Subject: Suction cups for glass panel grippers

Hello,

We build robot grippers for a large appliance maker and need a small suction cup with its threaded fitting. Each gripper carries several, and they lift washed, dry glass panels at up to 50 °C. We expect to buy 50,000 sets a year. Our customer reopens prices every year, so we are aiming for €2.40 a complete set. Replacing what wears out should cost under €0.60.

At 90 kPa of vacuum each cup must hold 22 N straight off the glass and 21 N sideways. Nothing may come apart at twice the straight pull. At 60 kPa it must carry 0.7 kg with a safety factor of two. Panels and tools are not perfectly level, so each cup must take up 1.5 mm of height. It must leave no marks, and nothing metal may touch the glass.

Our tool plates have G1/8 parallel ports to ISO 1179-1, threaded 8 mm deep, with the mouth countersunk to between 9.8 and 10 mm and a flat face 16 mm across. The ports sit on 25 mm centres, and neighbouring cups must not touch, even when pressed flat. We have 15 mm between the glass and the plate. Please keep each set under 6 g, because the robot is near its wrist limit. Our fitters carry 13 mm open spanners.

Glass grit of 0.5 mm and larger must not reach our ejectors, and clearing it must not mean dismantling anything. Worn cups should be changed by hand on the line, with the gripper still on the robot.

Regards,
Purchasing, gripper systems

**Design reasoning**

**What 22 N asks of the lip**

At 90 kPa, 22 N needs 22 / 0.09 = 244 mm² of full vacuum, a circle of 17.6 mm. The lip has to lie outside that, because pressure rises across the sealing band. The 0.7 kg load with a factor of two is 0.7 × 9.81 × 2 = 13.7 N at 60 kPa, which asks for 229 mm², slightly less.

The 25 mm port spacing sets the upper limit. A skirt sloping at 27 degrees from a 14.5 mm neck grows as it flattens. A 22 mm lip reaches 14.5 + 2 × 3.75 / cos 27° = 22.9 mm. A 24 mm lip would reach 25.2 mm and touch its neighbour. I take 22 mm.

A bellows cup would take up more height, but only 1.5 mm is asked. Its folds would also sway more under 21 N sideways and hold more air to evacuate. A flat cup is enough.

**A skirt that flattens without closing itself off**

The cup is clear TPU of 81 Shore A. Black nitrile rubber can mark glass, and silicone can leave a film. TPU also wears well.

The skirt is an even 0.5 mm thick. A hollow behind its root, up to 3.2 mm above the lip, leaves a wall of about 0.6 mm, so the skirt rolls there and the lip stays down.

If the flattened skirt sealed against the glass right up to its root, the vacuum would reach only to a radius of about 6.9 mm: 149 mm², or 13 N. Ten radial cleats keep channels open out to 8.2 mm. Full vacuum to there gives 211 mm² and 19 N. If the pressure rises evenly across the band out to 10.7 mm, the total is about 282 mm², or 25 N at 90 kPa and 17 N at 60 kPa. Without the cleats the same sum gives 22 N at 90 kPa, with nothing in hand.

Each cleat has a flat foot under the neck, 1.8 mm above the lip plane, which stops the stroke. Its tail is only 0.1 mm high at the root and runs out flush, so the skirt cannot rock on it.

**Changing the cup without changing the fitting**

Bonding the cup to the metal would make the firmest joint, but every worn lip would then scrap a €2.40 set. The €0.60 replacement target rules that out, so the cup snaps over a hollow spigot.

The spigot has a 6.2 mm shank and a 6.8 mm bead. The cup's bore has one narrow land of 5.5 mm, which stretches 24 % over the bead and closes behind it. Being 11 % smaller than the shank, it seals by its own tension. The bead's back is a 20 degree ramp, so the cup can be pulled off again.

At 44 N the bead's overlap of π/4 × (6.8² − 6.2²) = 6.1 mm² carries about 7 MPa. That is a lot for soft TPU, which would spread and slip over, the more so when warm. A stiff ring round the neck backs the land. It is PA6, 14 mm outside, with a 12.8 mm bore and 2 mm high, in a recess between the collar and the lower shoulder.

The bore widens on both sides of the land. The funnel above guides the bead and gives the collar room to squeeze inwards when the ring goes on. The pocket below takes the bead.

The spigot ends 2.6 mm above the free lip plane. Even with the cup pressed down 2 mm, the metal stays 0.6 mm off the glass.

**A light fitting that tightens on metal**

The fitting has about 1,090 mm³ of metal. In brass that is 9.3 g, over the whole 6 g budget; in aluminium 6061-T6 it is 2.9 g.

Moulded nylon would be cheaper still. However, tightening to 3 N m pulls the stud with about 3 / (0.2 × 0.0097) = 1,540 N. The stud is weakest at the thread's root round the filter's seat, π/4 × (8.48² − 6.5²) = 23 mm². There the pull alone gives at most about 66 MPa, held for years, and nylon would creep and loosen. Aluminium, which yields at 240 MPa or more, carries that pull. The filter's sleeve, pressed in 0.08 mm oversize, also stretches this 1 mm wall; that stress has to be worked out before release, and the press fit eased if the wall would yield. The spigot is lightly loaded too: 21 N × 6.1 mm / 19.3 mm³ gives 7 MPa at the top of the shank.

The body is 15 mm across and 5 mm high, so it sits within the port's 16 mm face. Two flats 12.7 mm apart take the spanner.

**Sealing a parallel thread**

The G1/8 thread carries load but does not seal. Tape would shed shreds into the vacuum line, and a soft washer would let the cups settle at different heights. An O-ring in a groove in the shoulder avoids both, because the metal outside the groove is the stop.

The groove runs from 8.3 to 11.5 mm diameter and is 0.9 mm deep at the stud, about 43 mm³. An 8 × 1.25 ring has 36 mm³ and fits. A 1.5 mm cord has 53 mm³, about all that the groove and the port's countersink hold together, and could keep the shoulder off its seat. The thread's crests keep the ring captive.

**Stopping grit in the stud**

A woven stainless disc with 0.3 mm openings lies on a step in the stud. Openings of 0.4 mm would clog later, but a 0.5 mm splinter could pass across their 0.57 mm diagonal; at 0.3 mm the diagonal is 0.42 mm. A sintered plug would catch finer dust but clog sooner still. The 4 mm passage leaves 12.6 × (0.3 / 0.5)² = 4.5 mm² open through the mesh.

A knurled brass sleeve pressed into the stud clamps the disc without glue. Grit collects on the cup's side, so a pulse of air back through the port clears it.

**Making 50,000 a year**

The cup and ring are injection moulded; the volume pays for the tools. The ring's recess needs two slides, which form the cup's whole outside. The mould parts at the rim's widest edge, 0.4 mm above the lip plane, so no flash crosses the sealing band.

The fitting is turned from bar in two set-ups, its flats are milled, and it is tumbled and anodised black. Casting would save little, since the thread, groove and seat need cutting anyway. The thread is to be cut 0.09 mm under its basic diameters, because the anodising and the pressed sleeve both enlarge it. The sleeve is turned from bar and nickel plated. The mesh disc and O-ring are bought. There are no hoses or cables; vacuum comes through the port.

**Putting it together, and changing a cup**

The mesh drops into the stud, the sleeve is pressed down on it, and the O-ring is rolled over a cover on the thread. Separately, the cup's collar is wetted with alcohol and squeezed, and the ring is pushed over it. The cup then stands on its cleats' feet, its funnel is wetted, and the spigot is pushed in with an estimated 50 N until the collar meets the body.

On the line, a worn cup is pulled off with its ring and a new pair pushed on. The fitting stays in the plate.

**Check against the request**

- 22 N straight at 90 kPa: about 25 N worked out; the margin is thin, to be tested.
- 21 N sideways: to be tested. It needs a friction of about 21 / 22 = 0.95, which clean, dry glass should give and wet glass will not. I estimate that the fitting shifts about 1.7 mm sideways at this load.
- 0.7 kg at 60 kPa with a factor of two: 17 N worked out against 13.7 N; to be tested.
- Together at 44 N: to be tested at 50 °C, where the softer TPU lets go sooner; I estimate about 57 N to pull off a wetted cup.
- Height take-up of 1.5 mm: met, 1.8 mm before the feet land. Set-down should stop at 2 mm, because a harder push can lift the lip.
- No marks, at up to 50 °C: to be tested. The TPU is good to 80 °C.
- No metal on the glass: met, 0.6 mm clear at a 2 mm push.
- Port and spanner: the sizes are met, the seal is to be tested. The 7 mm stud fits the 8 mm depth. The flats are 5 mm high, so a thicker spanner needs the cup taken off first. A port mouth of 11 mm would not seal, as the O-ring reaches only 10.8 mm.
- Spacing of 25 mm: met, about 2 mm between flattened lips.
- Glass to plate, 15 mm: met, 13 mm.
- Mass under 6 g: met, about 4.5 g estimated.
- Grit of 0.5 mm: met for round grains, missed for splinters narrower than an opening's 0.42 mm diagonal, which can pass endways. Before release the buyer must say whether the ejectors can take these. If not, a finer filter has to be worked out that a pulse of air still clears; the model doesn't have one.
- Clearing grit without dismantling: to be tested. The pressed sleeve means the mesh can only be blown clean, not replaced.
- Cup change by hand: to be tested. The new cup must be wetted with alcohol, never oil; dry, its neck rolls instead of snapping on.
- €2.40 a set and €0.60 for wear: not costed; quotes for the pieces and their assembly at 50,000 a year are needed before release. The separate moulded cup and ring, the bar-turned fitting and the bought seal and mesh serve it.

design.py (build123d, millimetres) builds the pieces and their assembly, and ends with product, the parts list, where each made piece names the folder of its shop programs. Its other words: bodies: what moves as one, the first standing still; joins: how the copies of a body hold; joints: a tree, each at 0 in the pose drawn; holds_by: the pair that keeps a setting, or hand, or load; order: each copy with the way it comes from, and how far; show: about six seconds of the product at work; flexes: a piece that bends as the hinge; part_of: the larger machine; yearly: how many are made in a year; spec: the ratings, loads, sizes and flows of such a product; tools: tool points with their payload.

FILE: design.py
"""Flat suction cup, 22 mm, on a G1/8 male fitting with a mesh filter."""

import math

from build123d import *


# Cup, TPU 81 Shore A: heights from the free lip
LIP_D = 22
CUP_H = 8
STROKE = 2  # the most that the cup gives: the cleats land at CLEAT_Z, and a firm push squeezes them by the rest
RIM_H = 0.4  # the widest edge, where the mould parts
CONTACT_D = 21.4  # the edge that meets the work first
SKIRT_ANGLE = 27
SKIRT_BLEND_R = 1
NECK_D = 14.5
COLLAR_H = 2
COLLAR_EDGE_R = 0.3  # leads the ring on
SHOULDER_EDGE_R = 0.1
# The skirt is an even 0.5 thick. A hollow behind its root lets it roll there, so that the lip stays down through the stroke
ROOT_WALL = 0.7  # at the top of the hollow
HOLLOW_ANGLE = 15  # of both its sides, from the axis
CEILING = 3.2  # the hollow's top
HOLLOW_BLEND_R = 0.3
KNEE_BLEND_R = 1.8  # from the root to the skirt
FLOOR_Z = 2.3  # the neck's underside
FLOOR_D = 11
# The neck's bore widens both ways from one narrow land inside the ring, so no pin of the mould is undercut
MOUTH_D = 9  # the funnel guides the bead, and leaves the collar room to yield to the ring
FUNNEL_ANGLE = 35  # from the axis
NECK_BORE_D = 5.5  # 11 % under the spigot's shank, so that the land seals by its own tension, also under a sideways load
CATCH_Z = 4.5  # the land's lower edge
CATCH_EDGE_R = 0.15
POCKET_PLAY = 0.1  # round the bead, a side
POCKET_DRAFT = 1
CLEATS = 10
CLEAT_CLOCK = 26  # from the middle of the near spanner flat
CLEAT_OUT_R = 8.2
CLEAT_OUT_W = 2.1
CLEAT_IN_R = 3.7
CLEAT_IN_W = 1
CLEAT_Z = 1.8  # the flat feet under the neck, which stop the stroke at full vacuum
CLEAT_FOOT_R = 5.2  # where the feet end
CLEAT_TAIL_H = 0.1  # over the knee; the tails run out flush at CLEAT_OUT_R, so the skirt can't rock on them
CLEAT_ROOT = 0.2  # how far a cleat's blank reaches into the wall
CLEAT_DRAFT = 3

# Ring: backs the neck's land, and so keeps it closed behind the bead
RING_D = 14
RING_BORE_D = 12.8
RING_PLAY = 0.1  # on the empty neck; the spigot swells the neck and takes it up
RING_H = 2
RING_EDGE_R = 0.1
RING_LEAD_IN = 0.3  # a side, at the bore's lower end
RING_LEAD_ANGLE = 30

# Fitting: heights from the underside of its body
BODY_D = 15
BODY_H = 5
BODY_CHAMFER = 1
FLATS = 12.7  # takes a 13 mm spanner; tighten to 3 N m
STUD_L = 7
STUD_END_D = 8.4
THREAD_D = 9.728  # G1/8 A, ISO 228-1
THREAD_ROOT_D = 8.566
THREAD_ALLOWANCE = 0.09  # cut under these basic sizes, so that it is in class A once anodised and swollen by the filter sleeve
THREAD_PITCH = 0.907  # 28 threads an inch, right-handed
THREAD_ANGLE = 55
THREAD_ROOT_W = 0.15  # the standard's round crests and roots are drawn flat
THREAD_RUN_OUT = 5.7  # where the thread's groove ends, in the relief
THREAD_BACK_CHAMFER = 0.5
RELIEF_D = 8.3
RELIEF_L = 1.9
GROOVE_D = 11.5
GROOVE_BLEND_R = 0.2  # at the stud; the tool's heel leaves the outer corner sharp
GROOVE_DEPTH = 0.9  # at the stud; the floor rises along the tool's edge to 0.8 at the outer wall
GROOVE_FLOOR_ANGLE = 3
RECESS_D = 7.5
RECESS_DEPTH = 0.45  # deeper than the sleeve's flange, so that the sleeve always seats on the mesh
SEAT_D = 6.5  # H7, for the filter sleeve
SEAT_LEAD_IN = 0.3
PASSAGE_D = 4
PASSAGE_CHAMFER = 0.2
SPIGOT_ROOT_D = 8.8  # a cone that centres the collar in its funnel
SHANK_D = 6.2
BEAD_D = 6.8  # the cup goes on and comes off by hand, with its ring in place
BEAD_PLAY = 0.15  # overtravel, so that the land can close behind the bead
BEAD_BACK_ANGLE = 20  # the release ramp, from the cross plane
BEAD_EDGE_R = 0.15
BEAD_LAND = 0.2
SPIGOT_L = 5.4  # ends above the neck's underside, so that metal never touches the work
SPIGOT_END_D = 5.3  # enters the land freely

# Filter: a knurled sleeve clamps a disc of woven wire on the step in the stud
SLEEVE_FLANGE_D = 7.3
SLEEVE_FLANGE_T = 0.3
SLEEVE_BORE_D = 5.2
SLEEVE_MOUTH_R = 0.4
SLEEVE_L = 3
SLEEVE_PLAY = 0.05  # of the pilot in the seat
SLEEVE_PILOT_L = 1.1
SLEEVE_LEAD_IN = 0.3
SLEEVE_LEAD_ANGLE = 30
KNURL_PRESS = 0.08  # over the crests, in the seat
KNURL_L = 1
KNURL_RAMP = 0.15
MESH_D = 6.35
MESH_WIRE = 0.2
MESH_OPENING = 0.3  # its diagonal, too, is under the 0.5 of the grit

# Port seal, stretched 4 % over the relief and captive under the thread. A G1/8 port to ISO 1179-1 (mouth 9.8 to 10) presses
# it into the corner of floor and relief. The groove has room for all of it, so the shoulder seats metal on metal
SEAL_BORE = 8
SEAL_CORD = 1.25

# Ratings at 90 kPa of vacuum
VACUUM_BAR = -0.9
HOLD_N = 22
SHEAR_N = 21
SAFETY = 2

RING_Z = CUP_H - COLLAR_H - RING_H
WAIST_D = RING_BORE_D - RING_PLAY
STUD_TOP = BODY_H + STUD_L
STUD_CHAMFER = (THREAD_D - STUD_END_D) / 2
RELIEF_TOP = BODY_H + RELIEF_L
GROOVE_FLOOR = BODY_H - GROOVE_DEPTH
SLEEVE_D = SEAT_D - SLEEVE_PLAY
KNURL_D = SEAT_D + KNURL_PRESS
MESH_T = 2 * MESH_WIRE
SEAT_FLOOR = STUD_TOP - SLEEVE_L - MESH_T
STANDING = (Align.CENTER, Align.CENTER, Align.MIN)


def slope(angle):
    return math.tan(math.radians(angle))


def corner(section, r, z):
    """The vertex of a half section at that radius and height."""
    return section.vertices().sort_by_distance((r, z, 0))[0]


def underside(r):
    """Height of the skirt's sealing face at that radius."""
    return (CONTACT_D / 2 - r) * slope(SKIRT_ANGLE)


def funnel_depth(wide, narrow):
    """Length of the neck's funnel, or of the spigot's cone, between two diameters."""
    return (wide - narrow) / 2 / slope(FUNNEL_ANGLE)


def knee():
    """Where the hollow's outer side meets the skirt's sealing face."""
    top = NECK_D / 2 - ROOT_WALL
    drop = (CEILING - underside(top)) / (1 - slope(HOLLOW_ANGLE) * slope(SKIRT_ANGLE))
    return top + drop * slope(HOLLOW_ANGLE), CEILING - drop


def bead_back():
    """Heights in the fitting at which the bead's release ramp leaves the shank and reaches the crest."""
    start = CATCH_Z - (SHANK_D - NECK_BORE_D) / 2 * slope(BEAD_BACK_ANGLE) - BEAD_PLAY - CUP_H
    return start, start - (BEAD_D - SHANK_D) / 2 * slope(BEAD_BACK_ANGLE)


def groove_floor(r):
    """Height in the fitting of the seal groove's floor at that radius."""
    return GROOVE_FLOOR + (r - RELIEF_D / 2 - GROOVE_BLEND_R) * slope(GROOVE_FLOOR_ANGLE)


def make_cup():
    neck, waist, bore, pocket = NECK_D / 2, WAIST_D / 2, NECK_BORE_D / 2, BEAD_D / 2 + POCKET_PLAY
    skirt_root = RIM_H + (LIP_D / 2 - neck) * slope(SKIRT_ANGLE)
    pocket_top = CATCH_Z - (pocket - bore) * slope(BEAD_BACK_ANGLE)
    hollow = [(FLOOR_D / 2, FLOOR_Z), (FLOOR_D / 2 + (CEILING - FLOOR_Z) * slope(HOLLOW_ANGLE), CEILING), (neck - ROOT_WALL, CEILING)]
    knee_r, knee_z = knee()
    tail_knee, tail_end, cleat_back = (knee_r - CLEAT_TAIL_H, knee_z - CLEAT_TAIL_H / 2), underside(CLEAT_OUT_R), CEILING + CLEAT_ROOT
    # Each cleat is a flat foot that carries the work and a low tail over the knee; the vacuum spreads between them
    with BuildPart() as cleats:
        with BuildSketch(Plane.XZ) as blank:
            Polygon((pocket, CLEAT_Z), (CLEAT_FOOT_R, CLEAT_Z), (CLEAT_FOOT_R + CLEAT_ROOT, FLOOR_Z + CLEAT_ROOT),
                    (pocket, FLOOR_Z + CLEAT_ROOT), align=None)
            Polygon(tail_knee, (CLEAT_OUT_R, tail_end), (CLEAT_OUT_R, tail_end + CLEAT_ROOT), (knee_r + CLEAT_ROOT, knee_z + CLEAT_ROOT),
                    (neck - ROOT_WALL + CLEAT_ROOT, CEILING), (neck - ROOT_WALL, CEILING), align=None)
            fillet(corner(blank, *tail_knee), KNEE_BLEND_R)
        revolve(axis=Axis.Z)
        with BuildSketch(Plane.XY.offset(cleat_back)):
            with PolarLocations(0, CLEATS, start_angle=CLEAT_CLOCK - 90):
                Polygon((CLEAT_IN_R, -CLEAT_IN_W / 2), (CLEAT_OUT_R + CLEAT_ROOT, -CLEAT_OUT_W / 2),
                        (CLEAT_OUT_R + CLEAT_ROOT, CLEAT_OUT_W / 2), (CLEAT_IN_R, CLEAT_IN_W / 2), align=None)
        extrude(amount=-cleat_back, taper=CLEAT_DRAFT, mode=Mode.INTERSECT)
    with BuildPart() as cup:
        with BuildSketch(Plane.XZ) as section:
            Polygon((CONTACT_D / 2, 0), (LIP_D / 2, RIM_H), (neck, skirt_root),  # lip and skirt
                    (neck, RING_Z), (waist, RING_Z), (waist, RING_Z + RING_H), (neck, RING_Z + RING_H),  # ring's recess
                    (neck, CUP_H), (MOUTH_D / 2, CUP_H), (bore, CUP_H - funnel_depth(MOUTH_D, NECK_BORE_D)),  # collar and funnel
                    (bore, CATCH_Z), (pocket, pocket_top), (pocket + (pocket_top - FLOOR_Z) * slope(POCKET_DRAFT), FLOOR_Z),  # bead's pocket
                    *hollow, (knee_r, knee_z), align=None)
            fillet(corner(section, neck, skirt_root), SKIRT_BLEND_R)
            fillet(corner(section, knee_r, knee_z), KNEE_BLEND_R)
            fillet([corner(section, *point) for point in hollow], HOLLOW_BLEND_R)
            fillet(corner(section, bore, CATCH_Z), CATCH_EDGE_R)
            fillet(corner(section, neck, CUP_H), COLLAR_EDGE_R)
            fillet(corner(section, neck, RING_Z), SHOULDER_EDGE_R)
        revolve(axis=Axis.Z)
        add(cleats.part)
    return cup.part


def make_ring():
    out, bore = RING_D / 2, RING_BORE_D / 2
    with BuildPart() as ring:
        with BuildSketch(Plane.XZ) as section:
            Polygon((bore + RING_LEAD_IN, 0), (out, 0), (out, RING_H), (bore, RING_H),
                    (bore, RING_LEAD_IN / slope(RING_LEAD_ANGLE)), align=None)
            fillet([corner(section, out, 0), corner(section, out, RING_H), corner(section, bore, RING_H)], RING_EDGE_R)
        revolve(axis=Axis.Z)
    return ring.part


def make_thread_turn():
    """One turn of the G1/8 thread's groove, from z = 0."""
    root, depth = THREAD_ROOT_D / 2, 0.7 * THREAD_PITCH
    foot, mouth = THREAD_ROOT_W / 2, THREAD_ROOT_W / 2 + depth * slope(THREAD_ANGLE / 2)
    with BuildPart() as turn:
        with BuildLine() as path:
            Helix(THREAD_PITCH, THREAD_PITCH, root)
        with BuildSketch(Plane.XZ):
            Polygon((root, -foot), (root + depth, -mouth), (root + depth, mouth), (root, foot), align=None)
        sweep(path=path.line, is_frenet=True)
    return turn.part


def make_fitting():
    body, stud, relief = BODY_D / 2, THREAD_D / 2, RELIEF_D / 2
    seat, passage, recess_floor = SEAT_D / 2, PASSAGE_D / 2, STUD_TOP - RECESS_DEPTH
    turn, turns = make_thread_turn(), math.ceil((STUD_TOP + THREAD_PITCH / 2 - THREAD_RUN_OUT) / THREAD_PITCH)
    bead, shank, (back, crest) = BEAD_D / 2, SHANK_D / 2, bead_back()
    with BuildPart() as fitting:
        with BuildSketch(Plane.XZ) as section:
            Polygon((0, -SPIGOT_L), (SPIGOT_END_D / 2, -SPIGOT_L), (bead, crest - BEAD_LAND), (bead, crest),  # bead
                    (shank, back), (shank, -funnel_depth(SPIGOT_ROOT_D, SHANK_D)), (SPIGOT_ROOT_D / 2, 0),  # shank and cone
                    (body, 0), (body, BODY_H - BODY_CHAMFER), (body - BODY_CHAMFER, BODY_H),  # body
                    (GROOVE_D / 2, BODY_H), (GROOVE_D / 2, groove_floor(GROOVE_D / 2)), (relief, groove_floor(relief)),  # seal groove
                    (relief, RELIEF_TOP), (stud, RELIEF_TOP + THREAD_BACK_CHAMFER),  # relief
                    (stud, STUD_TOP - STUD_CHAMFER), (STUD_END_D / 2, STUD_TOP), (0, STUD_TOP), align=None)
            fillet(corner(section, bead, crest), BEAD_EDGE_R)
            fillet(corner(section, relief, GROOVE_FLOOR), GROOVE_BLEND_R)
        revolve(axis=Axis.Z)
        # Thread
        with Locations([(0, 0, THREAD_RUN_OUT + k * THREAD_PITCH) for k in range(turns)]):
            add(turn, mode=Mode.SUBTRACT)
        # Air passage, with the step for the mesh, the sleeve's seat and the recess for its flange
        with BuildSketch(Plane.XZ):
            Polygon((0, -SPIGOT_L), (passage + PASSAGE_CHAMFER, -SPIGOT_L), (passage, PASSAGE_CHAMFER - SPIGOT_L),
                    (passage, SEAT_FLOOR), (seat, SEAT_FLOOR),
                    (seat, recess_floor - SEAT_LEAD_IN), (seat + SEAT_LEAD_IN, recess_floor),
                    (RECESS_D / 2, recess_floor), (RECESS_D / 2, STUD_TOP), (0, STUD_TOP), align=None)
        revolve(axis=Axis.Z, mode=Mode.SUBTRACT)
        # Spanner flats
        with BuildSketch():
            with GridLocations(0, FLATS + BODY_H, 1, 2):
                Rectangle(BODY_D, BODY_H)
        extrude(amount=BODY_H, mode=Mode.SUBTRACT)
    return fitting.part


def make_filter_sleeve():
    out, crest, bore = SLEEVE_D / 2, KNURL_D / 2, SLEEVE_BORE_D / 2
    knurl = SLEEVE_PILOT_L - SLEEVE_L
    with BuildPart() as sleeve:
        with BuildSketch(Plane.XZ) as section:
            Polygon((bore, -SLEEVE_L), (out - SLEEVE_LEAD_IN * slope(SLEEVE_LEAD_ANGLE), -SLEEVE_L), (out, SLEEVE_LEAD_IN - SLEEVE_L),  # pilot
                    (out, knurl - KNURL_RAMP), (crest, knurl), (crest, knurl + KNURL_L), (out, knurl + KNURL_L + KNURL_RAMP),  # knurl, drawn plain
                    (out, -SLEEVE_FLANGE_T), (SLEEVE_FLANGE_D / 2, -SLEEVE_FLANGE_T), (SLEEVE_FLANGE_D / 2, 0), (bore, 0), align=None)
            fillet(corner(section, bore, 0), SLEEVE_MOUTH_R)
        revolve(axis=Axis.Z)
    return sleeve.part


def make_filter_mesh():
    # The weave is drawn as a flat grid
    pitch = MESH_OPENING + MESH_WIRE
    count = int(MESH_D / pitch)
    with BuildPart() as mesh:
        with BuildSketch():
            Circle(MESH_D / 2)
            grid = GridLocations(pitch, pitch, count, count).locations
            with Locations([place for place in grid if place.position.length < MESH_D / 2 - MESH_OPENING]):
                Rectangle(MESH_OPENING, MESH_OPENING, mode=Mode.SUBTRACT)
        extrude(amount=MESH_T)
    return mesh.part


def make_o_ring():
    # Drawn at its free size, as is the cup's neck; both are stretched when fitted
    with BuildPart() as seal:
        Torus((SEAL_BORE + SEAL_CORD) / 2, SEAL_CORD / 2)
    return seal.part


if __name__ == "__main__":
    assembly = Compound(children=[
        Location((0, 0, 0)) * make_cup(),  # Cup-1
        Location((0, 0, RING_Z)) * make_ring(),  # Ring-1
        Location((0, 0, CUP_H)) * make_fitting(),  # Fitting-1
        Location((0, 0, CUP_H + SEAT_FLOOR)) * make_filter_mesh(),  # Filter mesh-1
        Location((0, 0, CUP_H + STUD_TOP)) * make_filter_sleeve(),  # Filter sleeve-1
        Location((0, 0, CUP_H + groove_floor((SEAL_BORE + SEAL_CORD) / 2) + SEAL_CORD / 2)) * make_o_ring(),  # O-ring-1
    ])

UP = [0, 0, 1]

product = {
    "name": "Flat suction cup 22 mm with G1/8 male fitting and mesh filter",
    "yearly": 50000,
    "part_of": "vacuum gripper of a robot",
    "pieces": {
        "Cup": {"folder": "cup", "material": "TPU", "finish": "#e2e2d2 clear"},
        "Ring": {"folder": "ring", "material": "PA6", "finish": "#d1d826 plastic"},
        "Fitting": {"folder": "fitting", "material": "aluminium 6061-T6", "finish": "black anodised"},
        "Filter sleeve": {"folder": "filter_sleeve", "material": "brass C360", "finish": "nickel"},
        "Filter mesh": {"bought": f"woven wire mesh disc {MESH_D} mm, opening {MESH_OPENING}, wire {MESH_WIRE}",
                        "material": "stainless steel 304", "finish": "stainless steel", "grams": 0.03},
        "O-ring": {"bought": f"ORING {SEAL_BORE}x{SEAL_CORD}", "material": "rubber NBR", "finish": "black rubber"},
    },
    # Only the cup's lip stands still; its neck moves with the fitting
    "bodies": {"lip": ["Cup-1"], "fitting": ["Fitting-1", "Ring-1", "Filter sleeve-1", "Filter mesh-1", "O-ring-1"]},
    "joins": [
        ["Cup-1", "Fitting-1", "snap"],
        ["Ring-1", "Cup-1", "snap"],
        ["Filter sleeve-1", "Fitting-1", "press"],
        ["O-ring-1", "Fitting-1", "press"],  # it grips the relief by its own stretch
    ],
    # The lip stands on the work. Vacuum flattens the skirt until the cleats land, and the skirt springs back when vented.
    "joints": [{"name": "compression", "type": "slide", "on": "lip", "moves": "fitting", "at": [0, 0, STROKE / 2],
                "axis": [0, 0, -1], "range": [0, STROKE], "flexes": "Cup-1", "holds_by": "load"}],
    "tools": [{"on": "Cup-1", "at": [0, 0, 0], "payload_kg": 0.7}],
    "order": [
        {"put": ["Cup-1"]},
        # A centring gripper squeezes the lower half of the empty collar, wetted with alcohol, by 0.7 a side. The other arm
        # sets the ring on the upper half, lead-in first, and pushes it home once the jaws have opened
        {"put": ["Ring-1"], "from": UP, "travel": CUP_H},
        {"group": "fitting", "steps": [
            {"put": ["Fitting-1"]},
            {"put": ["Filter mesh-1"], "from": UP, "travel": STUD_L},
            {"put": ["Filter sleeve-1"], "from": UP, "travel": STUD_L},
            {"put": ["O-ring-1"], "from": UP, "travel": STUD_TOP}]},  # rolled over a sleeve that covers the thread
        # The funnel is wetted with alcohol; the cup stands on its cleats' feet, which take the push of about 50 N
        {"put": ["@fitting"], "from": UP, "travel": CUP_H},
    ],
    "show": [
        {"move": {"compression": STROKE / 4}, "seconds": 1},
        {"move": {"compression": CLEAT_Z}, "seconds": 0.6},
        {"move": {"compression": CLEAT_Z}, "seconds": 1},
        {"move": {"compression": 0}, "seconds": 1},
        {"move": {"compression": STROKE}, "seconds": 0.8},
        {"move": {"compression": CLEAT_Z}, "seconds": 0.8},
        {"move": {"compression": 0}, "seconds": 0.8},
    ],
    "spec": {
        "size": [LIP_D, LIP_D, CUP_H + STUD_TOP],
        "grams": 4.5,
        "mates": [["Fitting-1", "G1/8"]],
        # The cup must stay on its spigot under twice what the vacuum holds
        "loads": [{"on": "Cup-1", "newtons": SAFETY * HOLD_N, "way": [0, 0, -1], "at": [0, 0, CEILING]},
                  {"on": "Cup-1", "newtons": SHEAR_N, "way": [1, 0, 0], "at": [0, 0, CEILING]}],
        # The narrowest way is one opening of the mesh; air passes through many side by side
        "flows": [{"of": "air", "bar": VACUUM_BAR, "in": [0, 0, STROKE], "out": [0, 0, CUP_H + STUD_TOP - 1], "bore": MESH_OPENING}],
    },
}
